**Background**

Many people rest best lying back with their legs raised, but a lounger that allows this is usually too bulky for a small garden or a car. We need a folding zero gravity recliner: a garden chair with armrests and a head pillow that tips its sitter back and lifts the legs in one movement. The maker is a tubular furniture works. Plan for 100,000 chairs a year, delivered assembled.

**Goals**

- The sitter reclines and returns without getting up. The back moves without steps through at least 40°.
- Fully reclined, the support under the heels is at least 430 mm above the floor.
- Any angle can be held, with no more than 3 N m of hand torque at any control.
- If the hold is released by mistake, the back sinks gently.
- The chair stays open however the sitter shifts, and folds by hand without tools.

**Constraints**

- Sitter: up to 110 kg.
- Abuse load: 1,600 N on the seat, as near as 100 mm to its front edge, without breaking or folding up.
- It must not tip backward on level ground, even fully reclined.
- Width in use: at most 750 mm, to pass a balcony door.
- Length reclined: at most 1,850 mm.
- Folded, without the pillow: at most 1,100 mm long and 250 mm thick.
- Mass: at most 8 kg.
- It lives outdoors in sun and rain, and must not hold water.
- The works' cloth press can't take a piece as long as the chair.
- Assembly is by hand, so no pivot may depend on a fitter's feel for its play.

The designer's answer:

**1. What the loads ask**

The 110 kg sitter is about 1,100 N. The abuse load is harder: 1,600 N just behind the seat's front edge. The floor bars are 676 mm apart and this load stands 520 mm ahead of the rear one, so the front feet carry 1,600 × 520/676 = 1.23 kN, or 0.62 kN a side. That sizes the stand. The sitter also moves, so the forces in the folding joints change direction.

**2. One linkage for back, seat and legs**

Seat rail, back, arm and the upper part of the leg rest form a four-bar loop. Leaning back pulls the arms rearward; they pull the leg rest's tops, and its foot bar swings up. Separate hinges for back and leg rest would need a second pair of holds, near the knees, where a reclined sitter can't reach.

The seat could be fixed to the stand. The same leg swing would then leave the foot bar about 400 mm up, below the 430 asked. So the seat rocks on two hub pins, and each arm runs through a slider that can only pivot on top of the rear leg. As the loop flattens, the seat front rises 91 mm and the foot bar clears the floor by 490 mm. The back goes from 78.5° to about 28.5° in 129 mm of slide.

**3. A stand that latches itself**

Front leg, rear leg and stay make a triangle on each side. The stay's rear end sits on a sleeve that slides on the rear leg; running it down about 213 mm folds the chair.

Weight alone could be left to hold the triangle open. That fails: a load at the seat's front draws the sleeve up, by an estimated 1.1 kN, but sitting back or sitting up drives it down with about 0.4 kN. So a stop pin lies above each sleeve and a sprung snap button, rated 770 N, below it. The sleeve rides over the button's ramp on opening.

**4. Tube sizes**

- **Legs:** S355, 22 × 1.6. At the stay bolt the moment is 0.62 kN × cos 57.5° × 0.42 m = 140 N m. The section modulus is 0.47 cm³ at the hole, giving about 295 MPa against 355. A 1.2 mm wall would exceed 355.
- **Arm rails:** S355, 20 × 1.8, hidden in the armrests. An estimated 140 N m on 0.43 cm³ gives about 325 MPa. A 1.5 mm wall would reach 373.
- **Seat and back:** 22 × 1. **Leg rest:** 22 × 0.8. **Stays:** S235, 12 × 0.8.
- **Cross tube:** S355, 16 × 2.5, bowed about 66 mm so that the sitter doesn't touch it. It holds the seat rails apart against the sling's pull, estimated at 0.85 kN a rail under 110 kg. On a lever of about 80 mm that is 68 N m, or 220 MPa. A 1 mm wall would yield.

The legs stand 41 mm outside the seat rails, centre to centre, which leaves 19 mm between the tubes for a finger.

**5. Pivots without adjustment**

Where tubes lie side by side, the bolts bend with up to 35 N m. An 8 mm plain shank has 50.3 mm³, so it sees 700 MPa; class 10.9 yields at 940. An M5 screw is tightened hard on each bolt's tapped end, so the bolt's length sets the play. Where one tube forks over another, a bracket carries a 6 mm rivet in double shear.

**6. A stepless hold**

Notches in the rail would give steps. A split collar would have to bend its wall through 0.5 mm of clearance before it gripped. Instead a knob draws two 40° wedges together under the rail. They lift a shoe, which presses the rail against the slider's roof. At 2.5 N m the shoe presses with about 2.3 kN; two faces at a friction of 0.2 hold 2 × 0.2 × 2.3 = 0.92 kN a side. I estimate the sitter's pull at 0.64 kN. The wedges are steep enough to let go when the knob is backed off.

A rubber pad in each slider drags on the rail with about 120 N, to slow a freed back.

**7. A sling that follows the joints**

Cloth sewn round the side tubes would have to pass the knee and hip brackets. A mesh sling, 442 mm wide, is sleeved on the top bar instead and hangs at its sides on six elastic cords, laced through 31 eyelets a side and through wavy wires welded inside the frames. It bends at knee and hip, and rain runs through it. Legs, seat frame, leg rest and stays have 3 mm drains.

**8. Making, at 100,000 a year**

- **Frames:** CNC bent, pierced, welded, then powder coated. The 0.08 mm coat is allowed for in the sliding fits.
- **Brackets and lugs:** blanked in compound dies; the brackets are then wrapped over a mandrel.
- **Sliders, sleeves, wedges, shoes, knobs:** moulded in glass-filled nylon, cored out; the long bores of sliders and sleeves are drafted.
- **Armrests, feet, caps:** moulded in polypropylene.
- **Bolts:** cold headed, tapped, hardened, zinc plated.
- **Lacing wires:** bent from coil. **Foot bar guard:** extruded PVC, cut to length. **Drag pads:** die-cut from EPDM sheet. **Pillow core:** foam poured into a mould.
- **Cloth:** most short pieces on steel-rule dies. Sling and edge bands are too long for the press and are cut on the table, as are the strap and the pillow's ends.
- **Bought:** rivets, screws, nuts, washers, spring pins, snap buttons, plugs, spacers, eyelets, cord and tape.

**9. Assembly**

1. Weld and coat the frames.
2. Put the snap buttons into the rear leg, slide on the hub sleeves, drive the stop pins, and fit plugs and feet.
3. Rivet on the front leg; bolt on stays and seat.
4. Thread the finished sling onto the back frame while its ends are free. Rivet back and leg rest to the seat.
5. Drive the stop pin into each arm rail. Build each lock in its slider, put the slider on the rail from the front, press in the drag pad, plug the rail and fit the armrest.
6. Bolt the arms to back and leg rest; rivet the sliders to the rear leg.
7. Lace the sling, strap on the pillow, and try recline, lock, latch and fold.

**10. Check against the brief**

- **Back travel, 40°:** met, 50° without steps.
- **Returning without getting up:** to be tested. The sitter leans forward and presses the leg rest down, against the pads' drag.
- **Heel support, 430 mm:** met, 490 mm.
- **Hold at 3 N m:** met by calculation at 2.5 N m; the friction is to be tested.
- **Gentle sinking:** missed. The pads drag with about 240 N in all against an estimated 700 N from a limp 75 kg sitter, so the back still gathers some speed. Each arm needs a damper between rail and slider that resists only reclining, to be sized and tested for 110 kg; it adds mass.
- **Staying open:** met by calculation, 0.4 kN on a 770 N button.
- **Folding without tools:** met. Both knobs are freed and both buttons pressed.
- **110 kg:** met by calculation in the legs, arm rails, pivot bolts and cross tube. The seat, back and leg rest frames have no sum yet; their bending must be worked out before release, for this load and for the 1,600 N. Cords and sling are to be tested.
- **1,600 N:** legs and pivot bolts stay below yield. The arm rails do so by only 8%, on an estimated moment; it must be worked out exactly before release, and the wall thickened if it comes out higher. Against folding up, stop pins rated 18 kN take the sleeves' 1.1 kN. The cross tube is the weak spot: an estimated 139 N m is past its yield and below its plastic moment of 164, so it may keep a slight set. Plastics and lacing are to be tested.
- **Tipping:** missed. Reclined, the hip pins are only 111 mm ahead of the rear floor bar. That bar must move further back, by a distance to be worked out for a 110 kg sitter stretching both arms overhead; this takes up some of the 220 mm to spare in folded length. It also lengthens the lever that bends the rear legs at the hub sleeves, so they must be worked out again for the 1,600 N. None of the changes asked for in this list is in the model below yet, and it can't be released without them.
- **Width, 750 mm:** met, 667 mm over the knobs.
- **Reclined length, 1,850 mm:** met, about 1,640 mm.
- **Folded length, 1,100 mm:** met, about 880 mm, from the head bar to the rear floor bar.
- **Folded thickness, 250 mm:** to be tested. I expect about 190 mm when pressed shut by hand, because the cross tube's bow pushes into the leg rest's mesh.
- **Mass, 8 kg:** missed, at 9.6 kg before the dampers. The main tubes alone weigh about 6.8 kg, and the thick walls are what carry the 1,600 N. A question for the buyer: may the chair weigh more than 8 kg, or is a dearer aluminium frame wanted, sized anew for that load?
- **Water:** met for the mesh, the legs, the seat frame, the stays and the leg rest. The stays slope down to the rear, so a drain at mid-length would leave a little water inside; they have one beside each flat end instead. The leg rest has one drain for when it is upright, at the middle of its foot bar, and a second for when it is reclined, just past the end of the guard, which then covers the bar's underside. Back frame, arm rails and cross tube have no drain and rely on their plugs, and the pillow's foam can soak; both are to be tested, as is the life of plastics, cloth and cord in the sun, and rust inside the tubes and where sleeves and shoes rub the coat.
- **Cloth press:** met, by table cutting.
- **Pivot play:** met at the bolts, by their length. At the rivets it depends on how far the setting tool rolls the tail, which is to be tested.

The knob isn't captive: unscrewed far enough, it comes off, and the hold is lost. The lock bolt's end, which stands about 3 mm past its nut, must be staked after assembly; the model doesn't show this yet.

design.py (build123d, millimetres) builds the pieces and their assembly, and ends with product, the parts list, where each made piece names the folder of its shop programs. Its other words: bodies: what moves as one, the first standing still; joins: how the copies of a body hold; joints: a tree, each at 0 in the pose drawn; after: joints that move first; holds_by: the pair that keeps a setting, or hand, or load; flexible: thin and springy; stops: copies that meet at the end of a range; loops: pins that close a linkage; order: each copy with the way it comes from, and how far; show: about six seconds of the product at work; set: formed after fitting; comes_out: pulls right out; along: threaded on before the wire is fixed; seat: steadied by a rider; in_place: wound, tied or threaded where it sits; limbs: a latch, tab or flap that bends as part of its piece; carries: the load of its use; yearly: how many are made in a year; spec: the ratings, loads, sizes and flows of such a product. Part 1 of 2:

FILE: design.py
"""Folding zero gravity recliner. x runs rearward, y across, z up."""
from math import atan2, copysign, cos, degrees, hypot, pi, radians, sin, tan

from build123d import *


# Tube and pins
TUBE = 22
WALL, THIN_WALL = 1, 0.8  # thin: leg rest and stays
LEG_WALL = 1.6  # 1600 N on the seat bends a leg with 140 N m
CORNER_R, KINK_R = 75, 900
LEG_Y, FRAME_Y = 297, 256  # half widths of the legs, and of seat, back and leg rest: 19 is left for a finger where they cross
PIN, PIN_HOLE, PLAY = 6, 6.4, 0.2
RIVET_HEAD, RIVET_DOME = 11, 1.8
RIVET_BORE, RIVET_ROLL, RIVET_TAIL = 4.2, 9, 3.2  # the hollow tail is rolled over a washer
BIG_PIN, BIG_HOLE, END_PLAY = 8, 8.4, 0.5  # the bolts between tubes that lie side by side
BOLT_HEAD, BOLT_HIGH, BOLT_DOME, BOLT_KEY, BOLT_SOCKET = 13, 3.5, 2.8, 4, 2.5
TAP_DRILL, TAPPED, DRILLED = 4.2, 11.5, 14  # in each bolt's end
SCREW, SCREW_L, SCREW_FLANGE, SCREW_HEAD, SCREW_HIGH, SCREW_KEY = 5, 10, 11.8, 9.5, 2.75, 3  # ISO 7380-2 M5
SPRING_PIN_D, SPRING_PIN_L, SPRING_PIN_WALL, SPRING_PIN_CHAMFER, SPRING_PIN_SLOT = 6, 30, 0.75, 1.3, 0.72  # the stops, ISO 13337
PAST_PIN = 12  # a tube's end beyond its pivot
PLUG_HEAD, PLUG_DEEP = 2.5, 7  # short plugs, which stop before the pivots
TIGHT = 0.08
SPACER, ARM_SPACER, WASHER = 10, 12, 1.6

# Stand
REAR_FOOT_X, REAR_ANGLE, REAR_SHIN, REAR_KINK = 675, 124.5, 489, 6
REAR_HINGE, REAR_TOP = 93, 160  # pins above the kink
FRONT_ANGLE, FRONT_SHORT, STAY_PIN = 57.5, 8, 159
STAY_D, STAY_FLAT = 12, 30
HUB_AT, HUB_OFF = 394, 29
SLEEVE_L, SLEEVE_D, SLEEVE_BORE, DRUM_D, BOSS_D = 76, 29, 22.9, 36, 15
COLLAR_D, COLLAR_L, WEB_STEP = 31, 6, 20
SADDLE = 1  # hollows in the sleeve's ends, for the stop pin and the snap button
BUTTON_D, BUTTON_PROUD, BUTTON_DOME, BUTTON_PLAY = 8, 5.5, 2.8, 0.8  # a snap button in each rear leg keeps the stand open
LEAF_L, LEAF_W, LEAF_T, LEAF_BEND = 39, 10, 0.6, 2.4  # its spring
FOOT_D, FOOT_L, FOOT_Y, FOOT_RIBS, MOUTH = 28, 48, 185, 6, 18
PEG_HOLE, PEG_H = 5, 3  # a peg in each foot keeps it in its place on the tube
BRACKET_T, BRACKET_GAP, BRACKET_OFF, BRACKET_EYE = 2, 22.8, 31, 10
BRACKET_WRAP = (-40, -4)

# Seat, back and leg rest
SEAT_ANGLE, SEAT_HUB, SEAT_HIP, SEAT_L, SEAT_R = -16, 434, 518, 596, 60
CROSS_D, CROSS_AT, CROSS_DROP, CROSS_KNEE, CROSS_SAG, CROSS_R = 16, 145, 23, 222, 95, (60, 330)
CROSS_WALL = 2.5  # the bow holds the seat rails apart against the sling's pull
LUG_W, LUG_R, LUG_T, LUG_HOLE = 32, 12, 2.5, CROSS_D + 0.3
BACK_ANGLE, BACK_ARM, BACK_L, BACK_KINK, HEAD_L = 78.5, 167, 530, 5, 222
REST_ANGLE, REST_ARM, REST_THIGH, REST_KINK, REST_SHIN = 61, 149, 144, 9.5, 366
REST_FLAT = 36
CAP_WALL, CAP_R, CAP_SKIRT = 2.2, 23.5, 18
GUARD_L, GUARD_D, GUARD_TURN = 356, 24.6, 100
GUARD_SEAT = TUBE - 0.4  # it is sprung open by its tube
DRAIN = 3

# Sling and lacing
SLING_W, MESH_T, BAND_W, CLOTH_T, HEM_W = 442, 0.6, 36, 1, 16
TUCK = 2
SLING_SUNK, SLING_FOOT, SLING_KNEE, KNEE_R, HIP_R, EASE_R = 5, (127, -15), -58, 140, 75, 60
SLEEVE_FRONT, SLEEVE_SEAM = 44, 18
SLEEVE_NOTCH = 22  # flat cloth can't follow the frame's corners
PITCH, EYELET, EYELET_RIM, EYELET_PUNCH, EYELET_DOME = 40, 10, 18, 10.5, 2
FIRST_EYELET, LAST_EYELET = 18, 225  # from the sling's foot end, and from its head end
WIRE_D, WIRE_R, WIRE_WAVE, WIRE_SUNK, WIRE_TAIL = 3.5, 6, 12, 10, 6
REST_LOOPS, SEAT_LOOPS, BACK_LOOPS = 9, 10, 12
REST_WIRE, SEAT_WIRE, BACK_WIRE = 102, 18, 12  # each wire's first crest
CORD_D = 5
KNOT_D = 14  # leg rest, seat and back each have a cord a side, stretched by a third and knotted at both ends
PILLOW_W, PILLOW_H, PILLOW_R, PILLOW_RISE, PILLOW_EDGE, PILLOW_AT = 354, 178, 97, 61, 8, 133
SEAM, SEAM_R, END_TABS = 10, 2, 8  # seam allowances, clipped into tabs round the pillow's ends
STRAP_W = 45
STRAP_LAP, TAPE_W, TAPE_T = 100, 38, 0.8  # the ends lap behind the back, on hook and loop tape

# Arms and locks
RAIL_D, RAIL_WALL = 20, 1.8  # 1600 N near the seat's edge bends a rail with 140 N m
ARM_WALL, ARM_NOSE, ARM_TAIL, ARM_HALF, ARM_LIP = 2.5, -45, 527, 27, 11
ARM_TOP = [(-46, 20), (0, 27.5), (50, 34), (105, 35.5), (170, 30.5), (240, 21), (305, 16), (370, 16.5), (455, 21), (528, 20)]
SKIRT_IN, SKIRT_OUT, SKIRT_LOW, SKIRT_EYE = 15.4, 17.8, -9, 13
ARM_RIBS, RIB_T = (-8, 255, 335, 415, 494), 1.8
SLIDER_W, SLIDER_WALL, SLIDER_BORE, BARREL_R = 28.8, 3, 20.7, 14.1
SLIDER_FRONT, SLIDER_REAR, SLIDER_LOW = -69, 38, -57.5
FORK_AT, FORK_W = -18.5, 22.5
LOCK_AT, BLOCK_L = (-55, -44), 27
WINDOW_W, WINDOW_TOP, GUIDE_W, GUIDE_H, GUIDE_LOW = 19, -5.5, 3, 1.5, -20  # the lock lies in a window under the rail
WEDGE_ANGLE, WEDGE_NOSE, WEDGE_BACK, WEDGE_TIP, NUT_TRAP = 40, 2.5, 13, 4.5, 6.5  # steep enough to let go by itself
SHOE_W, SHOE_TIP, SHOE_TOP = 21, 7, -7.5
PAD_L, PAD_W, PAD_H, PAD_SQUEEZE = 12, 18, 14, 1.5  # a rubber pad drags on each rail with about 120 N, so that a freed back sinks gently
KNOB_D, KNOB_H, KNOB_GRIP, KNOB_LOBES, KNOB_WALL = 50, 22, 12, 6, 2.5
LOCK_BOLT, LOCK_BOLT_L, LOCK_HEAD, LOCK_AF, LOCK_NUT = 6, 45, 4, 10, 5.2  # ISO 4017 and ISO 4032 M6
DRAFT, LEAST_DRAFT = 1, 0.6
UP = (Align.CENTER, Align.CENTER, Align.MIN)
DOWN = (Align.CENTER, Align.CENTER, Align.MAX)


def at(along=0, off=0, turn=0, y=0):
    """A place in a member's side view: along it, off its axis, and turned from +x toward +z."""
    return Location((along, y, off), (0, -turn, 0))


def lean(start, end):
    return degrees(atan2(end.Z - start.Z, end.X - start.X))


# The linkage, upright
REAR = at(REAR_FOOT_X, FOOT_D / 2, REAR_ANGLE)
REAR_BEND = at(REAR_SHIN, turn=REAR_KINK)
LEG_PIN, SLIDER_PIN = ((REAR * REAR_BEND * at(s)).position for s in (REAR_HINGE, REAR_TOP))
HUB_PIN = (REAR * at(HUB_AT, -HUB_OFF)).position
FRONT = Pos(LEG_PIN) * at(turn=FRONT_ANGLE) * at(off=BRACKET_OFF)
FRONT_L = (FRONT.position.Z - FOOT_D / 2) / sin(radians(FRONT_ANGLE))
STAY_FRONT = (FRONT * at(-STAY_PIN)).position
STAY, STAY_L = Pos(STAY_FRONT) * at(turn=lean(STAY_FRONT, HUB_PIN)), (HUB_PIN - STAY_FRONT).length
SEAT = Pos(HUB_PIN) * at(turn=SEAT_ANGLE) * at(-SEAT_HUB)
BACK = Pos((SEAT * at(SEAT_HIP, BRACKET_OFF)).position) * at(turn=BACK_ANGLE)
BACK_BEND = at(BACK_L, turn=BACK_KINK)
TOP_BAR = BACK * BACK_BEND * at(HEAD_L)
REST_BEND = at(REST_SHIN, turn=-REST_KINK)
KNEE = Pos(SEAT.position) * at(turn=REST_ANGLE) * at(off=BRACKET_OFF)
REST = KNEE * (REST_BEND * at(REST_THIGH)).inverse()
ARM_FRONT, ARM_REAR = (KNEE * at(REST_ARM)).position, (BACK * at(BACK_ARM)).position
ARM, ARM_L = Pos(ARM_FRONT) * at(turn=lean(ARM_FRONT, ARM_REAR)), (ARM_REAR - ARM_FRONT).length
SLIDER_AT, _, SLIDER_DROP = (ARM.inverse() * Pos(SLIDER_PIN)).position
TRAVEL = SLIDER_AT + SLIDER_FRONT - BIG_PIN / 2
FOLD, FOLDS_AT = 68, 88  # the legs close by so many degrees until their feet meet, with the sliders so far forward
RAIL_STOP = SLIDER_AT + SLIDER_REAR + SPRING_PIN_D / 2  # a pin ends the slider's run
SLEEVE_STOP = HUB_AT + SLEEVE_L / 2 - SADDLE + SPRING_PIN_D / 2  # a load near the seat's front draws the hub sleeve up against a pin, with up to 1.1 kN
BUTTON_AT = HUB_AT - SLEEVE_L / 2 + SADDLE - BUTTON_D / 2 - BUTTON_PLAY  # a load further back, or sitting up, drives it down on the snap button, with up to 0.4 kN
STAY_Y = TUBE / 2 + SPACER + PLAY + THIN_WALL
DRUM_IN, DRUM_OUT = LEG_Y - FRAME_Y - TUBE / 2 - PLAY, TUBE / 2 + SPACER
BLOCK_END, PAD_LOW = LOCK_AT[0] + BLOCK_L / 2, WINDOW_TOP - END_PLAY - PAD_H
CORES_MEET = BLOCK_END - 2  # where the slider's bore is narrowest
NUT_SEAT, KNOB_SEAT = WEDGE_BACK - NUT_TRAP, WEDGE_BACK + WASHER
KNOB_SHANK = KNOB_H - KNOB_WALL - LOCK_HEAD


def u_frame(half, side, radii):
    """Corners and bend radii of a U. side: places from one open end to the cross bar."""
    corners = [(p * at(y=-half)).position for p in side] + [(p * at(y=half)).position for p in side[::-1]]
    return corners, radii + radii[::-1]


REAR_PATH = u_frame(LEG_Y, [REAR_BEND * at(REAR_TOP + PAST_PIN), REAR_BEND, at()], [KINK_R, CORNER_R])
FRONT_PATH = u_frame(LEG_Y, [at(-FRONT_SHORT), at(-FRONT_L)], [CORNER_R])
SEAT_PATH = u_frame(FRAME_Y, [at(-PAST_PIN), at(SEAT_L)], [SEAT_R])
BACK_PATH = u_frame(FRAME_Y, [at(-PAST_PIN), BACK_BEND, BACK_BEND * at(HEAD_L)], [KINK_R, CORNER_R])
REST_TOP = REST_BEND * at(REST_THIGH + REST_ARM)
REST_PATH = u_frame(FRAME_Y, [REST_TOP * at(PAST_PIN), REST_BEND, at()], [KINK_R, CORNER_R])
CROSS_END = FRAME_Y + 6
CROSS_PATH = [Vector(0, y, z) for y, z in ((-CROSS_END, 0), (-CROSS_KNEE, 0), (0, -CROSS_SAG), (CROSS_KNEE, 0), (CROSS_END, 0))], [*CROSS_R, CROSS_R[0]]
STAY_PATH = [Vector(-PAST_PIN, 0, 0), Vector(STAY_L + PAST_PIN, 0, 0)], []
RAIL_PATH = [Vector(-PAST_PIN, 0, 0), Vector(ARM_L + PAST_PIN, 0, 0)], []
REAR_HOLES = [(at(SLEEVE_STOP), SPRING_PIN_D), (REAR_BEND * at(REAR_HINGE), PIN_HOLE), (REAR_BEND * at(REAR_TOP), PIN_HOLE)]
SEAT_HOLES = [(at(), PIN_HOLE), (at(SEAT_HUB), BIG_HOLE)]
BACK_HOLES = [(at(), PIN_HOLE), (at(BACK_ARM), BIG_HOLE)]
ARM_HOLES = [(at(), BIG_HOLE), (at(ARM_L), BIG_HOLE)]
RAIL_HOLES = [*ARM_HOLES, (at(RAIL_STOP), SPRING_PIN_D)]


def mirrored(half):
    """A symmetric outline from the points of one half."""
    return [*half, *[(-u, v) for u, v in half[::-1]]]


def centre_line(corners, radii):
    with BuildLine() as line:
        FilletPolyline(corners, radius=radii) if radii else Line(*corners)
    return line.wire()


def on_line(line, s):
    return Pos(line.position_at(s, PositionMode.LENGTH)) * at(turn=lean(Vector(), line.tangent_at(s, PositionMode.LENGTH)))


def bent(corners, radii, d, wall=0):
    """Tube, wire or cord along rounded corners."""
    path = centre_line(corners, radii)
    with BuildPart() as stock:
        with BuildSketch(Plane(corners[0], z_dir=corners[1] - corners[0])):
            Circle(d / 2)
            if wall:
                Circle(d / 2 - wall, mode=Mode.SUBTRACT)
        sweep(path=path)
    return stock.part


def cross_holes(*holes):
    """Holes (place, diameter) along y, through both sides of the piece in hand."""
    for place, d in holes:
        with Locations(place):
            Cylinder(d / 2, 3 * LEG_Y, rotation=(90, 0, 0), mode=Mode.SUBTRACT)


def drain_hole(bar):
    with Locations(bar):
        Cylinder(DRAIN / 2, TUBE, align=DOWN, mode=Mode.SUBTRACT)


def floor_holes(bar):
    """Holes for the feet, and a drain, in the underside of a floor bar."""
    with Locations([bar * at(y=y) for y in (-FOOT_Y, FOOT_Y)]):
        Cylinder(PEG_HOLE / 2, TUBE, align=DOWN, mode=Mode.SUBTRACT)
    drain_hole(bar)


def flat_width(d):
    return pi * (d - THIN_WALL) / 2 + THIN_WALL


def flat_end(d, length):
    """A tube's end at x = 0, pressed shut along y; it is round again 1.2 d beyond the flat."""
    with BuildPart() as end:
        with BuildSketch(Plane.YZ):
            SlotOverall(flat_width(d), 2 * THIN_WALL, rotation=90)
        extrude(amount=-length)
        for inset, mode in ((0, Mode.ADD), (THIN_WALL - 0.1, Mode.SUBTRACT)):
            for x, wide, thick in ((length, flat_width(d), 2 * THIN_WALL), (length + 1.2 * d, d - 0.02, d - 0.1)):
                with BuildSketch(Plane.YZ.offset(-x)):
                    SlotOverall(wide - 2 * inset, thick - 2 * inset, rotation=90)
            loft(ruled=True, mode=mode)
    return end.part


def make_rear_leg():
    with BuildPart() as leg:
        add(bent(*REAR_PATH, TUBE, LEG_WALL))
        cross_holes(*REAR_HOLES)
        with Locations(at(BUTTON_AT)):  # through the inner walls only
            Cylinder(BIG_HOLE / 2, 2 * LEG_Y, rotation=(90, 0, 0), mode=Mode.SUBTRACT)
        floor_holes(at(turn=-REAR_ANGLE))
    return leg.part


def make_front_leg():
    with BuildPart() as leg:
        add(bent(*FRONT_PATH, TUBE, LEG_WALL))
        cross_holes((at(-STAY_PIN), BIG_HOLE))
        floor_holes(at(-FRONT_L, turn=-FRONT_ANGLE))
    return leg.part


def make_seat_frame():
    with BuildPart() as frame:
        add(bent(*SEAT_PATH, TUBE, WALL))
        cross_holes(*SEAT_HOLES)
        drain_hole(at(SEAT_L, turn=-SEAT_ANGLE))
    return frame.part


def make_back_frame():
    with BuildPart() as frame:
        add(bent(*BACK_PATH, TUBE, WALL))
        cross_holes(*BACK_HOLES)
    return frame.part


def make_leg_rest():
    round_end = REST_TOP * at(PAST_PIN - REST_FLAT - 1.2 * TUBE)
    with BuildPart() as frame:
        add(bent(*u_frame(FRAME_Y, [round_end, REST_BEND, at()], [KINK_R, CORNER_R]), TUBE, THIN_WALL))
        with Locations([REST_TOP * at(PAST_PIN, y=y) for y in (-FRAME_Y, FRAME_Y)]):
            add(flat_end(TUBE, REST_FLAT))
        cross_holes((REST_TOP, BIG_HOLE))
        drain_hole(at(turn=-90))
        drain_hole(at(turn=-13, y=GUARD_L / 2 + DRAIN))  # the lowest place when reclined, just past the guard
    return frame.part


def make_stay():
    inset = STAY_FLAT + 1.2 * STAY_D - PAST_PIN
    drain = STAY_FLAT + STAY_D / 2 - PAST_PIN  # just past each flat, where water gathers
    with BuildPart() as stay:
        add(bent([Vector(inset, 0, 0), Vector(STAY_L - inset, 0, 0)], [], STAY_D, THIN_WALL))
        with Locations(at(-PAST_PIN, turn=180), at(STAY_L + PAST_PIN)):
            add(flat_end(STAY_D, STAY_FLAT))
        cross_holes((at(), BIG_HOLE), (at(STAY_L), BIG_HOLE))
        for s in (drain, STAY_L - drain):
            drain_hole(at(s))
    return stay.part


def make_cross_tube():
    return bent(*CROSS_PATH, CROSS_D, CROSS_WALL)


def make_arm_rail():
    with BuildPart() as rail:
        add(bent(*RAIL_PATH, RAIL_D, RAIL_WALL))
        cross_holes(*RAIL_HOLES)
    return rail.part


def cheek():
    """A bracket's side, above the axis of the tube that it wraps."""
    far, near = BRACKET_WRAP
    with BuildSketch() as side:
        with BuildLine():
            FilletPolyline((far, 0), (far, 12), (-4, BRACKET_OFF + BRACKET_EYE + 2), (BRACKET_EYE + 7, BRACKET_OFF + BRACKET_EYE - 2), (near, 6), (near, 0), radius=(14, 11, 10, 6))
            Line((near, 0), (far, 0))
        make_face()
    return side.sketch


def make_bracket():
    """Wraps one tube and forks over the next: at the legs, the knees and the hips."""
    inner, floor = BRACKET_GAP / 2, (BRACKET_GAP - TUBE) / 2
    with BuildPart() as bracket:
        with BuildSketch(Plane.YZ.offset(BRACKET_WRAP[0])):
            with Locations((0, floor)):
                Circle(inner + BRACKET_T)
                Circle(inner, mode=Mode.SUBTRACT)
                Rectangle(2 * TUBE, TUBE, align=(Align.CENTER, Align.MIN), mode=Mode.SUBTRACT)
        extrude(amount=BRACKET_WRAP[1] - BRACKET_WRAP[0])
        for y in (inner, -inner - BRACKET_T):
            with BuildSketch(Plane.XZ.offset(y)):
                with Locations((0, floor)):
                    add(cheek())
            extrude(amount=BRACKET_T)
        cross_holes((at(off=BRACKET_OFF), PIN_HOLE))
    return bracket.part


def make_lug():
    """Hangs the cross tube under a seat rail."""
    top = CROSS_DROP - TUBE / 2
    with BuildPart() as lug:
        with BuildSketch(Plane.XZ):
            with BuildLine():
                FilletPolyline((-LUG_W / 2, top), (LUG_W / 2, top), (LUG_R - 1, -LUG_R), (1 - LUG_R, -LUG_R), radius=(1.5, 1.5, LUG_R - 1, LUG_R - 1), close=True)
            make_face()
            Circle(LUG_HOLE / 2, mode=Mode.SUBTRACT)
        extrude(amount=LUG_T / 2, both=True)
    return lug.part


# Lacing wires: each touches its tube at every crest
WIRE_Y = FRAME_Y - ((TUBE + WIRE_D) ** 2 / 4 - WIRE_SUNK**2) ** 0.5
WIRE_TIP = WIRE_R * (hypot(1, 2 * WIRE_WAVE / PITCH) - 1)  # what a bend rounds off a corner
LOOP_Y = WIRE_Y - WIRE_WAVE + 2 * WIRE_TIP
REST_LINE = centre_line([p.position for p in (at(), REST_BEND, REST_TOP)], [KINK_R])


def on_leg_rest(s):
    return on_line(REST_LINE, s)


def wire_path(loops, first=0, on=at, side=1):
    """Corners and radii of a wavy wire whose crests lie on y = 0."""
    end = first + loops * PITCH
    waves = [(first + k * PITCH / 2, WIRE_TIP - WIRE_WAVE * (k % 2)) for k in range(1, 2 * loops)]
    plan = [(first - WIRE_TAIL, 0), (first + 1.5, 0), *waves, (end - 1.5, 0), (end + WIRE_TAIL, 0)]
    return [(on(s) * at(off=-WIRE_SUNK, y=side * y)).position for s, y in plan], [WIRE_R] * (len(plan) - 2)


def make_back_wire():
    return bent(*wire_path(BACK_LOOPS), WIRE_D)


def make_seat_wire():
    return bent(*wire_path(SEAT_LOOPS), WIRE_D)


def make_rest_wire(side):
    return bent(*wire_path(REST_LOOPS, REST_WIRE, on_leg_rest, side), WIRE_D)


# The sling's line, in the seat frame's coordinates
HIP_TURN = radians(BACK_ANGLE - SEAT_ANGLE)
SLING_HIP = SEAT_HIP - (BRACKET_OFF + SLING_SUNK) / tan(HIP_TURN) + SLING_SUNK / sin(HIP_TURN)
SLING_TOP = (TUBE - MESH_T) / 2
SLING_CORNERS = [(SEAT.inverse() * p).position for p in (
    REST * at(*SLING_FOOT), SEAT * at(SLING_KNEE, -SLING_SUNK), SEAT * at(SLING_HIP, -SLING_SUNK), BACK * at(BACK_L, -SLING_SUNK),
    TOP_BAR * at(-SLEEVE_FRONT - 1.5 * SLEEVE_SEAM, SLING_TOP), TOP_BAR * at(SLEEVE_SEAM - SLEEVE_FRONT, SLING_TOP))]
SLING_RADII = [KNEE_R, HIP_R, EASE_R, EASE_R]
SLING_LINE = centre_line(SLING_CORNERS, SLING_RADII)
BAND_Y, BAND_LIFT = (SLING_W - BAND_W) / 2, (MESH_T + CLOTH_T) / 2

BAND_L, FACING_L = SLING_LINE.length - SLEEVE_SEAM, SLING_LINE.length - 2 * SLEEVE_SEAM
EYELETS = [FIRST_EYELET + k * PITCH for k in range(REST_LOOPS + SEAT_LOOPS)] + [SLING_LINE.length - LAST_EYELET - k * PITCH for k in range(BACK_LOOPS)][::-1]


def on_sling(s):
    """The place s from the sling's foot end, with z toward the sitter."""
    return on_line(SLING_LINE, s)

def laced_cloth(width, thick, lift, start, end, rows):
    """Cloth along the sling's line, lift above it, punched for the eyelets."""
    with BuildPart() as cloth:
        with BuildSketch(Plane(on_sling(start) * at(off=lift, turn=90))):
            Rectangle(thick, width)
        sweep(path=SLING_LINE.trim(start / SLING_LINE.length, end / SLING_LINE.length))
        with Locations([on_sling(s) * at(y=y) for s in EYELETS for y in rows]):
            Cylinder(EYELET_PUNCH / 2, 6, mode=Mode.SUBTRACT)
    return cloth.part


def make_sling():
    return laced_cloth(SLING_W - 2 * TUCK, MESH_T, 0, TUCK, SLING_LINE.length, (-BAND_Y, BAND_Y))


def make_edge_band():
    return laced_cloth(BAND_W, CLOTH_T, BAND_LIFT, 0, BAND_L, (0,))


def make_edge_facing():
    return laced_cloth(BAND_W, CLOTH_T, -BAND_LIFT, 0, FACING_L, (0,))


def make_foot_band():
    with BuildPart() as band:
        Box(HEM_W, SLING_W - 2 * BAND_W, CLOTH_T, align=(Align.MIN, Align.CENTER, Align.MIN))
    return band.part


ROUND_BAR = (TUBE + CLOTH_T) / 2
BEHIND_MESH = TUBE / 2 - MESH_T - CLOTH_T / 2
HEAD_SLEEVE_PATH = [Vector(x, 0, z) for x, z in ((-SLEEVE_FRONT, ROUND_BAR), (ROUND_BAR, ROUND_BAR), (ROUND_BAR, -ROUND_BAR), (-22, -ROUND_BAR),
                    (-SLEEVE_FRONT, BEHIND_MESH), (-SLEEVE_FRONT - SLEEVE_SEAM, BEHIND_MESH))], [ROUND_BAR - 0.6, ROUND_BAR - 0.6, 8, 8]
STRAP_END, STRAP_BEHIND = FRAME_Y + ROUND_BAR, -ROUND_BAR - CLOTH_T - 2 * TAPE_T
STRAP_PATH = [Vector(0, y, z) for y, z in ((-STRAP_LAP / 2, -ROUND_BAR), (STRAP_END, -ROUND_BAR), (STRAP_END, ROUND_BAR), (-STRAP_END, ROUND_BAR),
              (-STRAP_END, STRAP_BEHIND), (STRAP_LAP / 2, STRAP_BEHIND))], [ROUND_BAR - 0.6] * 4


def folded(corners, radii, width):
    """A strip of cloth that starts flat in z."""
    path = centre_line(corners, radii)
    way = corners[1] - corners[0]
    with BuildPart() as strip:
        with BuildSketch(Plane(corners[0], x_dir=(0, 0, 1), z_dir=way)):
            Rectangle(CLOTH_T, width)
        sweep(path=path)
    return strip.part


def make_head_sleeve():
    with BuildPart() as sleeve:
        add(folded(*HEAD_SLEEVE_PATH, SLING_W))
        with Locations([at(y=y) for y in (-SLING_W / 2, SLING_W / 2)]):
            Box(TUBE, 2 * SLEEVE_NOTCH, 2 * TUBE, align=(Align.MIN, Align.CENTER, Align.CENTER), mode=Mode.SUBTRACT)
    return sleeve.part


def make_strap():
    return folded(*STRAP_PATH, STRAP_W)


# The pillow's cover wraps the foam and is turned under at its back; a flat panel closes each end
COVER_PEAK = PILLOW_H / 2 * tan(radians(PILLOW_RISE))
COVER_AXIS = CLOTH_T / 2 + COVER_PEAK - PILLOW_R / cos(radians(PILLOW_RISE))
COVER_PATH = [Vector(x, 0, z + CLOTH_T / 2) for x, z in ((1.5 * SEAM - PILLOW_H / 2, 0), (-PILLOW_H / 2, 0), (0, COVER_PEAK), (PILLOW_H / 2, 0),
              (PILLOW_H / 2 - 1.5 * SEAM, 0))], [SEAM_R, PILLOW_R, SEAM_R]
END_R, END_LOW = PILLOW_R - CLOTH_T - SEAM_R, SEAM_R + CLOTH_T / 2
END_HALF = degrees(atan2((END_R**2 - (END_LOW - COVER_AXIS) ** 2) ** 0.5, END_LOW - COVER_AXIS))
END_CORNERS = [Vector(0, COVER_AXIS) + Vector(0, END_R).rotate(Axis.Z, END_HALF * (2 * k / END_TABS - 1)) for k in range(END_TABS + 1)]
END_FOLDS = [*zip(END_CORNERS, END_CORNERS[1:]), (END_CORNERS[-1] + (SEAM, 0), END_CORNERS[0] - (SEAM, 0))]


def make_pillow_cover():
    return folded(*COVER_PATH, PILLOW_W)


def make_pillow_end():
    """Lies on z = 0; its tabs stand up, to be sewn inside the cover."""
    with BuildPart() as panel:
        with BuildSketch():
            Polygon(*END_CORNERS, align=None)
        extrude(amount=CLOTH_T)
        for start, end in END_FOLDS:
            with BuildSketch(Plane(start, x_dir=(end - start).rotate(Axis.Z, -90), z_dir=start - end)):
                with Locations((0, SEAM_R + CLOTH_T / 2)):
                    Circle(SEAM_R + CLOTH_T / 2)
                    Circle(SEAM_R - CLOTH_T / 2, mode=Mode.SUBTRACT)
                    Rectangle(SEAM, SEAM, align=(Align.MIN, Align.MAX), mode=Mode.INTERSECT)
                    with Locations((SEAM_R, 0)):
                        Rectangle(CLOTH_T, SEAM - SEAM_R, align=(Align.CENTER, Align.MIN))
            extrude(amount=-(end - start).length)
    return panel.part


def make_pillow_foam():
    with BuildPart() as foam:
        with BuildSketch(Plane.XZ):
            with Locations((0, COVER_AXIS - CLOTH_T)):
                Circle(PILLOW_R - CLOTH_T / 2)
            Rectangle(2 * PILLOW_H, PILLOW_H, align=(Align.CENTER, Align.MIN), mode=Mode.INTERSECT)
        extrude(amount=PILLOW_W, both=True)
        with BuildSketch():
            Rectangle(2 * PILLOW_H, PILLOW_W - 2 * CLOTH_T)
        extrude(amount=PILLOW_H / 2, taper=2, mode=Mode.INTERSECT)
        fillet(foam.edges().filter_by(GeomType.LINE, reverse=True), PILLOW_EDGE)
    return foam.part


def make_pillow_back():
    with BuildPart() as back:
        with BuildSketch():
            RectangleRounded(PILLOW_H - 2 * SEAM_R, PILLOW_W, SEAM_R)
        extrude(amount=-CLOTH_T)
    return back.part


def make_eyelet():  # as set, in one with its washer
    grip, bore, rim = MESH_T + 2 * CLOTH_T, EYELET / 2, EYELET_RIM / 2
    with BuildPart() as eyelet:
        with BuildSketch(Plane.XZ):
            with BuildLine():
                ThreePointArc((bore, 0), ((bore + rim) / 2, EYELET_DOME), (rim, 0))
                Polyline((rim, 0), (bore + 0.25, 0), (bore + 0.25, -grip), (rim, -grip), (bore + 1, -grip - 0.8), (bore, -grip), (bore, 0))
            make_face()
        revolve(axis=Axis.Z)
    return eyelet.part


EYELET_PLACES = [SEAT * on_sling(s) * at(off=MESH_T / 2 + CLOTH_T) for s in EYELETS]
REST_EYES, SEAT_EYES, BACK_EYES = EYELET_PLACES[:REST_LOOPS], EYELET_PLACES[REST_LOOPS:-BACK_LOOPS], EYELET_PLACES[-BACK_LOOPS:]
LACING = {"Rest": ([REST * on_leg_rest(REST_WIRE + (k + 0.5) * PITCH) for k in range(REST_LOOPS)], REST_EYES),
          "Seat": ([SEAT * at(SEAT_WIRE + (k + 0.5) * PITCH) for k in range(SEAT_LOOPS)][::-1], SEAT_EYES[::-1]),
          "Back": ([BACK * at(BACK_WIRE + (k + 0.5) * PITCH) for k in range(BACK_LOOPS)], BACK_EYES)}


def make_cord(run, side):
    """Up through a wire loop, down through the next eyelet, and so on; a knot at each end."""
    wrap, over, corners = (WIRE_D + CORD_D) / 2, EYELET_DOME + CORD_D / 2 + 0.5, []
    for loop, eyelet in zip(*LACING[run]):
        wire = loop * at(off=-WIRE_SUNK, y=side * (LOOP_Y + wrap))
        rise = max(wrap + 0.5, 1 - (eyelet.inverse() * wire).position.Z)
        corners += [(wire * at(off=z)).position for z in (-wrap - 0.5, rise)]
        corners += [(eyelet * at(off=z, y=side * (BAND_Y + (EYELET - CORD_D) / 2))).position for z in (over, -over - 1.5 - CLOTH_T)]
    with BuildPart() as cord:
        add(bent(corners, [CORD_D * 0.65] * (len(corners) - 2), CORD_D))
        with Locations([end + (end - last).normalized() for end, last in (corners[:2], corners[:-3:-1])]):
            Sphere(KNOT_D / 2)
    return cord.part


def sleeve_cores():
    """The sleeve's bore, and the saddle across each of its ends."""
    with BuildPart() as cores:
        add(tapered_bore(SLEEVE_BORE, SLEEVE_L / 2, SLEEVE_L / 2))
        with Locations([at(side * (SLEEVE_L / 2 - SADDLE + BUTTON_D / 2)) for side in (-1, 1)]):
            Cylinder(BUTTON_D / 2, DRUM_D, rotation=(90, 0, 0))
    return cores.part


def make_hub():
    """Slides on the rear leg (along x) and carries the seat's pivot. +y is outboard."""
    drum = Plane.XZ.shift_origin((0, 0, HUB_OFF))
    with BuildPart() as hub:
        Cylinder(SLEEVE_D / 2, SLEEVE_L, rotation=(0, 90, 0))
        with Locations([at(side * (SLEEVE_L - COLLAR_L) / 2) for side in (-1, 1)]):
            Cylinder(COLLAR_D / 2, COLLAR_L, rotation=(0, 90, 0))
        with BuildSketch(Plane.XZ):
            web = [(SLEEVE_L / 2 - 1, 0), (SLEEVE_L / 2 - 1, WEB_STEP), (DRUM_D / 2 + 5, WEB_STEP), (DRUM_D / 2 - 5, HUB_OFF + 10)]
            Polygon(*mirrored(web), align=None)
        extrude(amount=2, both=True)
        for reach in (DRUM_IN, -DRUM_OUT):
            with BuildSketch(drum):
                Circle(DRUM_D / 2)
            extrude(amount=reach, taper=DRAFT)
            with BuildSketch(drum.offset(reach)):  # cored out
                Circle(DRUM_D / 2 - 3.2)
                Circle(BOSS_D / 2, mode=Mode.SUBTRACT)
                Rectangle(DRUM_D, 2, mode=Mode.SUBTRACT)
                Rectangle(2, DRUM_D, mode=Mode.SUBTRACT)
            extrude(amount=copysign(1.75, reach) - reach, taper=LEAST_DRAFT, mode=Mode.SUBTRACT)
        add(sleeve_cores(), mode=Mode.SUBTRACT)
        with Locations(Location((0, 0, HUB_OFF), (0, 0, 90))):
            add(tapered_bore(BIG_PIN + PLAY, DRUM_IN + 1, DRUM_OUT + 1), mode=Mode.SUBTRACT)
    return hub.part


def tapered_bore(d, front, rear):
    """A bore along x, d at x = 0, where its two cores meet."""
    with BuildPart() as bore:
        for length, turn in ((front, -90), (rear, 90)):
            Cone(d / 2, d / 2 + length * tan(radians(LEAST_DRAFT)), length, rotation=(0, turn, 0), align=UP)
    return bore.part


def trough(width, top):
    """An outline that is round about the origin and rises to top."""
    with BuildSketch() as shape:
        Circle(width / 2)
        Rectangle(width, top, align=(Align.CENTER, Align.MIN))
    return shape.sketch


def slider_blank():
    """The slider without its bore and fork."""
    half, pad_end = SLIDER_W / 2, BLOCK_END + PAD_L + 2 * PLAY
    with BuildPart() as slider:
        with BuildSketch(Plane.XZ):
            with Locations(LOCK_AT):
                add(trough(BLOCK_L, -LOCK_AT[1]))
            with Locations((BLOCK_END - 1, 0)):
                Rectangle(pad_end + SLIDER_WALL - BLOCK_END + 1, SLIDER_WALL - PAD_LOW, align=(Align.MIN, Align.MAX))
        extrude(amount=half, both=True, taper=DRAFT)
        with BuildSketch(Plane.XZ):
            with BuildLine():
                FilletPolyline((FORK_AT - SLIDER_WALL, 0), (FORK_AT - SLIDER_WALL, SLIDER_LOW), (4, SLIDER_LOW), (SLIDER_REAR, -22), (SLIDER_REAR, 0), radius=(0, 3, 12, 30, 0), close=True)
            make_face()
        extrude(amount=half, both=True, taper=DRAFT)
        with BuildSketch(Plane.XZ):
            Polygon((BLOCK_END - 2, 0), (BLOCK_END - 2, SLIDER_LOW + 8), (FORK_AT, SLIDER_LOW + 3), (FORK_AT, 0), align=None)
        extrude(amount=SLIDER_WALL / 2, both=True)
        with BuildSketch(Plane.YZ.offset(SLIDER_FRONT)):
            Circle(BARREL_R)
        extrude(amount=SLIDER_REAR - SLIDER_FRONT)
        with BuildSketch(Plane.XZ):  # windows for the lock and the drag pad
            with Locations(LOCK_AT):
                add(trough(WINDOW_W, WINDOW_TOP - LOCK_AT[1]))
            with Locations((BLOCK_END, PAD_LOW)):
                Rectangle(pad_end - BLOCK_END, WINDOW_TOP - PAD_LOW, align=(Align.MIN, Align.MIN))
        extrude(amount=half + 1, both=True, taper=-LEAST_DRAFT, mode=Mode.SUBTRACT)
        with Locations([(LOCK_AT[0] + side * WINDOW_W / 2, 0, GUIDE_LOW) for side in (-1, 1)]):  # guides for the shoe
            Box(2 * GUIDE_H, GUIDE_W, -GUIDE_LOW, align=UP)
        cross_holes((at(off=SLIDER_DROP), PIN_HOLE))
    return slider.part


def slider_cores(past=1):
    """The slider's fork and bore, running past its ends"""
    fork, rise = SLIDER_REAR - FORK_AT + past, tan(radians(LEAST_DRAFT))
    with BuildPart() as cores:
        with BuildSketch(Plane.YZ.offset(FORK_AT)):
            with Locations((0, -10.5)):
                Rectangle(FORK_W, -2 * SLIDER_LOW, align=(Align.CENTER, Align.MAX))
        extrude(amount=fork, taper=-LEAST_DRAFT)
        with Locations((FORK_AT, 0, 0)):
            Cone(BARREL_R - 0.1, BARREL_R - 0.1 - fork * rise, fork, rotation=(0, 90, 0), align=UP, mode=Mode.SUBTRACT)
        with Locations((CORES_MEET, 0, 0)):
            add(tapered_bore(SLIDER_BORE, CORES_MEET - SLIDER_FRONT + past, SLIDER_REAR - CORES_MEET + past))
    return cores.part


def make_slider():
    """Runs on the arm rail (along x). A block in front houses the lock; a fork behind takes the rear leg."""
    with BuildPart() as slider:
        add(slider_blank())
        add(slider_cores(), mode=Mode.SUBTRACT)
    return slider.part


def slope(y):
    """The height of a wedge's slope above the lock bolt, y from the rail's middle."""
    return WEDGE_TIP + (y - WEDGE_NOSE) * tan(radians(WEDGE_ANGLE))


def make_lock_wedge():
    """The knob draws two of these together, along y, and they lift the shoe. Its back, toward -y, traps an ISO 4032 M6 nut."""
    back, floor = Plane.XZ.offset(WEDGE_BACK), WEDGE_BACK * tan(radians(LEAST_DRAFT))
    with BuildPart() as wedge:
        with BuildSketch(back):
            with Locations((0, -PLAY)):
                add(trough(WINDOW_W + 2 * (floor - PLAY), slope(SHOE_W / 2) + 1.5))
        extrude(amount=WEDGE_NOSE - WEDGE_BACK, taper=LEAST_DRAFT)
        split(bisect_by=Plane((0, -WEDGE_NOSE, WEDGE_TIP), z_dir=Vector(0, 0, 1).rotate(Axis.X, -WEDGE_ANGLE)), keep=Keep.BOTTOM)
        with BuildSketch(back):
            RegularPolygon(LOCK_AF / 2 + PLAY, 6, major_radius=False)
        extrude(amount=-NUT_TRAP, taper=LEAST_DRAFT, mode=Mode.SUBTRACT)
        with BuildSketch(back):  # cored out under the slope
            with Locations([(side * 5.6, 6.6) for side in (-1, 1)]):
                Circle(1.6)
        extrude(amount=-4.5, taper=DRAFT, mode=Mode.SUBTRACT)
        cross_holes((at(), PIN_HOLE))
    return wedge.part


def make_lock_shoe():
    """Rides on the wedges' slopes and presses the rail against the slider's roof. The lock bolt passes under it, along y."""
    length, rail, low = WINDOW_W - 2 * PLAY, -LOCK_AT[1], slope(SHOE_TIP / 2)
    side = [(SHOE_TIP / 2, low), (SHOE_W / 2, slope(SHOE_W / 2)), (SHOE_W / 2, rail + SHOE_TOP)]
    pocket = [(2.5, low + SLIDER_WALL), (SHOE_W / 2 - SLIDER_WALL, slope(SHOE_W / 2) + 1.5), (SHOE_W / 2 - SLIDER_WALL, rail + SHOE_TOP - 2.5), (2.5, rail - RAIL_D / 2 - SLIDER_WALL)]
    with BuildPart() as shoe:
        with BuildSketch(Plane.YZ):
            Polygon(*mirrored(side), align=None)
            with Locations((0, rail)):
                Circle(RAIL_D / 2, mode=Mode.SUBTRACT)
        extrude(amount=length / 2, both=True, taper=LEAST_DRAFT)
        with BuildSketch(Plane.XZ):  # rounded, so that it goes into the window below its guides
            with Locations((0, low + length / 2 - 1)):
                add(trough(length, rail))
        extrude(amount=SHOE_W, both=True, mode=Mode.INTERSECT)
        for way in (-1, 1):
            with BuildSketch(Plane.YZ.offset(way * length / 2)):
                Polygon(*mirrored(pocket), align=None)
            extrude(amount=way * (SLIDER_WALL - length) / 2, taper=DRAFT, mode=Mode.SUBTRACT)
            with Locations((way * length / 2, 0, rail + GUIDE_LOW)):
                Box(2 * GUIDE_H, GUIDE_W + 2 * PLAY, -GUIDE_LOW, align=UP, mode=Mode.SUBTRACT)
    return shoe.part


def pad_outline():
    with BuildSketch() as shape:
        RectangleRounded(PAD_W, PAD_H, 1, align=(Align.CENTER, Align.MIN))
        with Locations((0, PAD_SQUEEZE - PAD_LOW)):
            Circle(RAIL_D / 2, mode=Mode.SUBTRACT)
    return shape.sketch


def make_drag_pad():
    """Drawn free; the rail squeezes it, and lies in its hollow."""
    with BuildPart() as pad:
        with BuildSketch(Plane.YZ):
            add(pad_outline())
        extrude(amount=PAD_L)
    return pad.part


def arm_loft(outline, radii):
    """A section (half of it, about the arm's top) carried along the arm's wave."""
    with BuildPart() as shape:
        for x, top in ARM_TOP:
            with BuildSketch(Plane.YZ.shift_origin((0, 0, top)).offset(x)):
                with BuildLine():
                    FilletPolyline(mirrored(outline), radius=radii + radii[::-1], close=True)
                make_face()
        loft()
    return shape.part


def arm_ends(inset):
    """The sloping, round-cornered ends."""
    with BuildPart() as ends:
        with BuildSketch(Plane.XY.offset(4)):
            with Locations(((ARM_NOSE + ARM_TAIL) / 2, 0)):
                RectangleRounded(ARM_TAIL - ARM_NOSE + 4 - 2 * inset, 110 - 2 * inset, 42 - inset)
        extrude(amount=36, taper=28)
    return ends.part


def make_armrest():
    with BuildPart() as deck:
        add(arm_loft([(ARM_HALF, -ARM_LIP), (ARM_HALF, 2 - ARM_LIP), (ARM_HALF - 2.2, 2.2 - ARM_LIP), (ARM_HALF - 5.5, 0)], [0, 0.6, 0.6, 4]))
        add(arm_ends(0), mode=Mode.INTERSECT)
        add(arm_loft([(ARM_HALF - 3.5, -ARM_LIP - 1), (ARM_HALF - 7, -ARM_WALL)], [0, 1.5]) & arm_ends(3), mode=Mode.SUBTRACT)
    with BuildPart() as skirts:
        with BuildSketch(Plane.YZ.offset(ARM_NOSE)):
            rise = tan(radians(LEAST_DRAFT))
            for side in (-1, 1):
                Polygon(*[(side * (y + way * z * rise), z) for y, way, z in ((SKIRT_IN, -1, -20), (SKIRT_OUT, 1, -20), (SKIRT_OUT, 1, 40), (SKIRT_IN, -1, 40))][::side], align=None)
        extrude(amount=ARM_TAIL - ARM_NOSE)
        with BuildSketch(Plane.XZ):
            Polygon((ARM_NOSE + 7, 40), (ARM_NOSE + 7, 12), (-9, SKIRT_LOW), (ARM_L + SKIRT_EYE, SKIRT_LOW), (ARM_L + SKIRT_EYE + 2, 40), align=None)
            with Locations((0, 0), (ARM_L, 0)):
                Circle(SKIRT_EYE)
        extrude(amount=ARM_HALF, both=True, mode=Mode.INTERSECT)
        for x in ARM_RIBS:  # saddles on the rail
            with BuildSketch(Plane.XZ):
                with Locations((x, -4)):
                    Trapezoid(RIB_T - 0.4, 44, 90.5, align=(Align.CENTER, Align.MIN))
            extrude(amount=SKIRT_IN + 1, both=True)
        with BuildSketch(Plane.YZ.offset(ARM_NOSE)):
            Circle(RAIL_D / 2 + 0.15)
            Trapezoid(RAIL_D + 1, 10, 88, align=(Align.CENTER, Align.MAX))
        extrude(amount=ARM_TAIL - ARM_NOSE, mode=Mode.SUBTRACT)
        add(arm_loft([(ARM_HALF - 7, -60), (ARM_HALF - 7, -ARM_WALL / 2)], [0, 0]), mode=Mode.INTERSECT)
    with BuildPart() as arm:
        add(deck.part)
        add(skirts.part)
        cross_holes(*ARM_HOLES)
    return arm.part


CAP_REACH = LEG_Y - SKIRT_OUT - PLAY - FRAME_Y


def cap_outline(inset):
    """With inset: the recess, which runs out at the lower end."""
    with BuildSketch() as shape:
        Circle(CAP_R - inset)
        Rectangle(CAP_SKIRT + 3 * inset, 2 * CAP_R, align=(Align.MAX, Align.CENTER))
        with Locations((-CAP_SKIRT - 3 * inset, 0)):
            Rectangle(3 * CAP_R, flat_width(TUBE) + 2 * (PLAY + CAP_WALL - inset), align=(Align.MIN, Align.CENTER), mode=Mode.INTERSECT)
    return shape.sketch


def make_cap():
    """Covers the leg rest's flat end (along -x) and spaces it from the arm (toward +z)."""
    with BuildPart() as cap:
        for inset, start, height, mode in ((0, THIN_WALL + CAP_WALL, -2 * THIN_WALL - CAP_WALL - 1, Mode.ADD), (CAP_WALL, THIN_WALL, -4 * THIN_WALL, Mode.SUBTRACT)):
            with BuildSketch(Plane.XY.offset(start)):
                add(cap_outline(inset))
            extrude(amount=height, taper=-DRAFT, mode=mode)
        with BuildSketch(Plane.XY.offset(THIN_WALL + 1)):
            Circle(BOSS_D / 2)
        extrude(amount=CAP_REACH - THIN_WALL - 1, taper=DRAFT)
        with Locations(at(turn=90)):
            add(tapered_bore(BIG_PIN + PLAY, CAP_WALL, CAP_REACH + 1), mode=Mode.SUBTRACT)
    return cap.part


def star(inset):
    with BuildSketch() as lobes:
        Circle(KNOB_D / 2 - inset)
        with PolarLocations(KNOB_D * 0.52, KNOB_LOBES):
            Circle(KNOB_D * 0.15 + inset, mode=Mode.SUBTRACT)
        fillet(lobes.vertices(), 4 - inset)
    return lobes.sketch


def make_knob():
    """Moulded over the lock bolt's head; its hub bears on z = 0."""
    with BuildPart() as knob:
        for inset, mode in ((0, Mode.ADD), (KNOB_WALL, Mode.SUBTRACT)):
            for z, draft in ((KNOB_H - KNOB_GRIP, 0), (KNOB_H - inset, 0.3)):
                with BuildSketch(Plane.XY.offset(z)):
                    add(star(inset + draft))
            loft(ruled=True, mode=mode)
        fillet(knob.faces().sort_by(Axis.Z)[-1].edges(), 2)
        Cone(6.5, 8.5, KNOB_H - 1, align=UP)
        with Locations((0, 0, KNOB_SHANK)):
            add(make_lock_bolt(), mode=Mode.SUBTRACT)
    return knob.part

def clip_hollow(seat=TUBE - TIGHT):
    """The tube's seat in a clip, and its mouth toward +y, with a lead-in."""
    with BuildSketch() as hollow:
        Circle(seat / 2)
        Polygon((-MOUTH / 2, 0), (MOUTH / 2, 0), (MOUTH / 2, 8), (MOUTH / 2 + 3, 16), (-MOUTH / 2 - 3, 16), (-MOUTH / 2, 8), align=None)
    return hollow.sketch

def c_section(outside, seat=TUBE - TIGHT):
    with BuildSketch() as clip:
        Circle(outside / 2)
        add(clip_hollow(seat), mode=Mode.SUBTRACT)
    return clip.sketch


def make_foot():
    with BuildPart() as foot:
        with BuildSketch():
            add(c_section(FOOT_D - 1.2))
        extrude(amount=FOOT_L / 2, both=True)
        for k in range(FOOT_RIBS):
            with BuildSketch(Plane.XY.offset(k * (FOOT_L - 6) / (FOOT_RIBS - 1) - FOOT_L / 2)):
                add(c_section(FOOT_D))
            extrude(amount=6)
        with BuildSketch(Plane.XZ.offset(TUBE / 2 + 1)):
            Circle(PEG_HOLE / 2 - PLAY)
        extrude(amount=-PEG_H - 1)
    return foot.part


def make_guard():
    with BuildPart() as guard:
        with BuildSketch():
            add(c_section(GUARD_D, GUARD_SEAT))
        extrude(amount=GUARD_L / 2, both=True)
    return guard.part


def make_pivot_bolt(length):
    """Plain from end to end. A screw is tightened on its tapped end, so its length sets the pivot's play."""
    with BuildPart() as bolt:
        Cylinder(BOLT_HEAD / 2, BOLT_HIGH, align=UP)
        fillet(bolt.faces().sort_by(Axis.Z)[-1].edges(), BOLT_DOME)
        Cylinder(BIG_PIN / 2, length, align=DOWN)
        with BuildSketch(Plane.XY.offset(BOLT_HIGH)):
            RegularPolygon(BOLT_KEY / 2, 6, major_radius=False)
        extrude(amount=-BOLT_SOCKET, mode=Mode.SUBTRACT)
        with Locations((0, 0, -length)):
            Cylinder(SCREW / 2, TAPPED, align=UP, mode=Mode.SUBTRACT)
            Cylinder(TAP_DRILL / 2, DRILLED, align=UP, mode=Mode.SUBTRACT)
        with Locations((0, 0, DRILLED - length)):
            Cone(TAP_DRILL / 2, 0, 0.3 * TAP_DRILL, align=UP, mode=Mode.SUBTRACT)
    return bolt.part


# Bought parts
def make_plug(d, wall=WALL):
    with BuildPart() as plug:
        Cylinder(d / 2, PLUG_HEAD, align=UP)
        fillet(plug.faces().sort_by(Axis.Z)[-1].edges(), PLUG_HEAD * 0.6)
        Cylinder((d + TIGHT) / 2 - wall, PLUG_DEEP, align=DOWN)
        Cylinder(d / 2 - wall - 1.5, PLUG_DEEP, align=DOWN, mode=Mode.SUBTRACT)
    return plug.part


def make_rivet(grip):  # semi-tubular, as set
    rim, roll, bore = RIVET_HEAD / 2, RIVET_ROLL / 2, RIVET_BORE / 2
    with BuildPart() as rivet:
        with BuildSketch(Plane.XZ):
            with BuildLine():
                TangentArc((0, RIVET_DOME), (rim, 0.4), tangent=(1, 0))
                Polyline((rim, 0.4), (rim, 0), (PIN / 2, 0), (PIN / 2, -grip), (roll, -grip))
                ThreePointArc((roll, -grip), ((roll + bore) / 2, -grip - 1.1), (bore, -grip))
                Polyline((bore, -grip), (bore, 0.6 - grip), (0, WASHER - grip), (0, RIVET_DOME))
            make_face()
        revolve(axis=Axis.Z)
    return rivet.part


def make_ring(bore, outside, height):
    with BuildPart() as ring:
        Cylinder(outside / 2, height, align=UP)
        Cylinder(bore / 2, height, align=UP, mode=Mode.SUBTRACT)
    return ring.part


def make_stop_pin():
    with BuildPart() as pin:
        with Locations((0, 0, -SPRING_PIN_L / 2)):
            Cylinder(SPRING_PIN_D / 2, SPRING_PIN_L)
            chamfer(pin.edges().filter_by(GeomType.CIRCLE), SPRING_PIN_CHAMFER, 0.5 * SPRING_PIN_WALL)
            Cylinder(SPRING_PIN_D / 2 - SPRING_PIN_WALL, SPRING_PIN_L, mode=Mode.SUBTRACT)
        with Locations((0, -SPRING_PIN_D / 2, -SPRING_PIN_L / 2)):
            Box(SPRING_PIN_SLOT, SPRING_PIN_D, SPRING_PIN_L, mode=Mode.SUBTRACT)
    return pin.part


LEAF_SEAT = ((TUBE - 2 * LEG_WALL) ** 2 - LEAF_W**2) ** 0.5 / 2 + PLAY  # the leaves' edges press on the bore


def make_snap_button():
    """Stands out of the rear leg (along x) toward +z. The sleeve rides up its ramp, and is caught on its square side."""
    with BuildPart() as button:
        with Locations((0, 0, LEAF_SEAT)):
            Cylinder(BUTTON_D / 2, TUBE / 2 + BUTTON_PROUD - LEAF_SEAT, align=UP)
        fillet(button.faces().sort_by(Axis.Z)[-1].edges(), BUTTON_DOME)
        split(bisect_by=Plane((-BUTTON_D / 2, 0, TUBE / 2 - PLAY), z_dir=(-1, 0, 1)), keep=Keep.BOTTOM)
    return button.part


def make_button_spring():
    """The V that carries the button, as it lies in the tube; free, it is 6 wider."""
    flat, z = BUTTON_D / 2 + 2, LEAF_SEAT - LEAF_T / 2
    with BuildPart() as spring:
        with BuildSketch(Plane.XZ):
            with BuildLine():
                FilletPolyline((flat, z), (-flat, z), (-LEAF_L, LEAF_BEND), (-LEAF_L, -LEAF_BEND), (-flat, -z), (flat, -z), radius=1.8)
            trace(line_width=LEAF_T)
        extrude(amount=LEAF_W / 2, both=True)
    return spring.part


def make_pivot_screw():
    with BuildPart() as screw:
        Cylinder(SCREW_HEAD / 2, SCREW_HIGH, align=UP)
        fillet(screw.faces().sort_by(Axis.Z)[-1].edges(), 2)
        Cylinder(SCREW_FLANGE / 2, 1, align=UP)
        Cylinder(SCREW / 2, SCREW_L, align=DOWN)
        with BuildSketch(Plane.XY.offset(SCREW_HIGH)):
            RegularPolygon(SCREW_KEY / 2, 6, major_radius=False)
        extrude(amount=-0.6 * SCREW_HIGH, mode=Mode.SUBTRACT)
    return screw.part


def make_tape():
    with BuildPart() as tape:
        Box(TAPE_W, STRAP_LAP, TAPE_T, align=DOWN)
    return tape.part


def make_lock_bolt():
    with BuildPart() as bolt:
        with BuildSketch():
            RegularPolygon(LOCK_AF / 2, 6, major_radius=False)
        extrude(amount=LOCK_HEAD)
        Cylinder(LOCK_BOLT / 2, LOCK_BOLT_L, align=DOWN)
    return bolt.part


def make_lock_nut():
    with BuildPart() as nut:
        with BuildSketch():
            RegularPolygon(LOCK_AF / 2, 6, major_radius=False)
            Circle(LOCK_BOLT / 2, mode=Mode.SUBTRACT)
        extrude(amount=LOCK_NUT)
    return nut.part


SIDES = (-1, 1)


def pair(place, y):
    return [place * at(y=side * y) for side in SIDES]


def outward(place, y, way=1):
    """A place on each side, with z pointing outboard (way = -1: inboard)."""
    return [place * at(y=side * y) * Rot(-90 * side * way, 0, 0) for side in SIDES]


def ends(place, y):
    """A place on each side, with z along the member."""
    return [p * Rot(0, 90, 0) for p in pair(place, y)]


FLIP = Rot(180, 0, 0)
SLIDER = ARM * at(SLIDER_AT)
LOCK = SLIDER * at(*LOCK_AT)
CROSS = SEAT * at(CROSS_AT, -CROSS_DROP)
PILLOW = TOP_BAR * at(-PILLOW_AT, TUBE / 2 + 2 * CLOTH_T)
STRAP = TOP_BAR * at(-PILLOW_AT)
BUTTONS = outward(REAR * at(BUTTON_AT), LEG_Y, -1)
BRACKET_W = BRACKET_GAP + 2 * BRACKET_T
GRIPS = {"Bracket rivet": BRACKET_W + WASHER + 2 * PLAY, "Slider rivet": SLIDER_W + WASHER + 2 * PLAY}
RIVETS = [(Pos(LEG_PIN), LEG_Y, BRACKET_W), (Pos(SEAT.position), FRAME_Y, BRACKET_W), (Pos(BACK.position), FRAME_Y, BRACKET_W), (Pos(SLIDER_PIN), LEG_Y, SLIDER_W)]  # place, y and width of each fork
STAY_OUT, ARM_OUT = LEG_Y + STAY_Y + THIN_WALL + PLAY, LEG_Y + SKIRT_OUT + PLAY
# Pivots between tubes that lie side by side bend their bolts with up to 35 N m, so these are hardened to class 10.9. Place, y of the head, and y of the last face inboard
BOLTS = {"Hub bolt": (SEAT * at(SEAT_HUB), STAY_OUT, FRAME_Y - TUBE / 2), "Rear arm bolt": (BACK * at(BACK_ARM), ARM_OUT, FRAME_Y - TUBE / 2),
         "Stay bolt": (FRONT * at(-STAY_PIN), STAY_OUT, LEG_Y - TUBE / 2), "Front arm bolt": (REST * REST_TOP, ARM_OUT, FRAME_Y - THIN_WALL)}
BOLT_L = {name: head - last + END_PLAY for name, (_, head, last) in BOLTS.items()}


def bolt_heads(name):
    return outward(*BOLTS[name][:2])
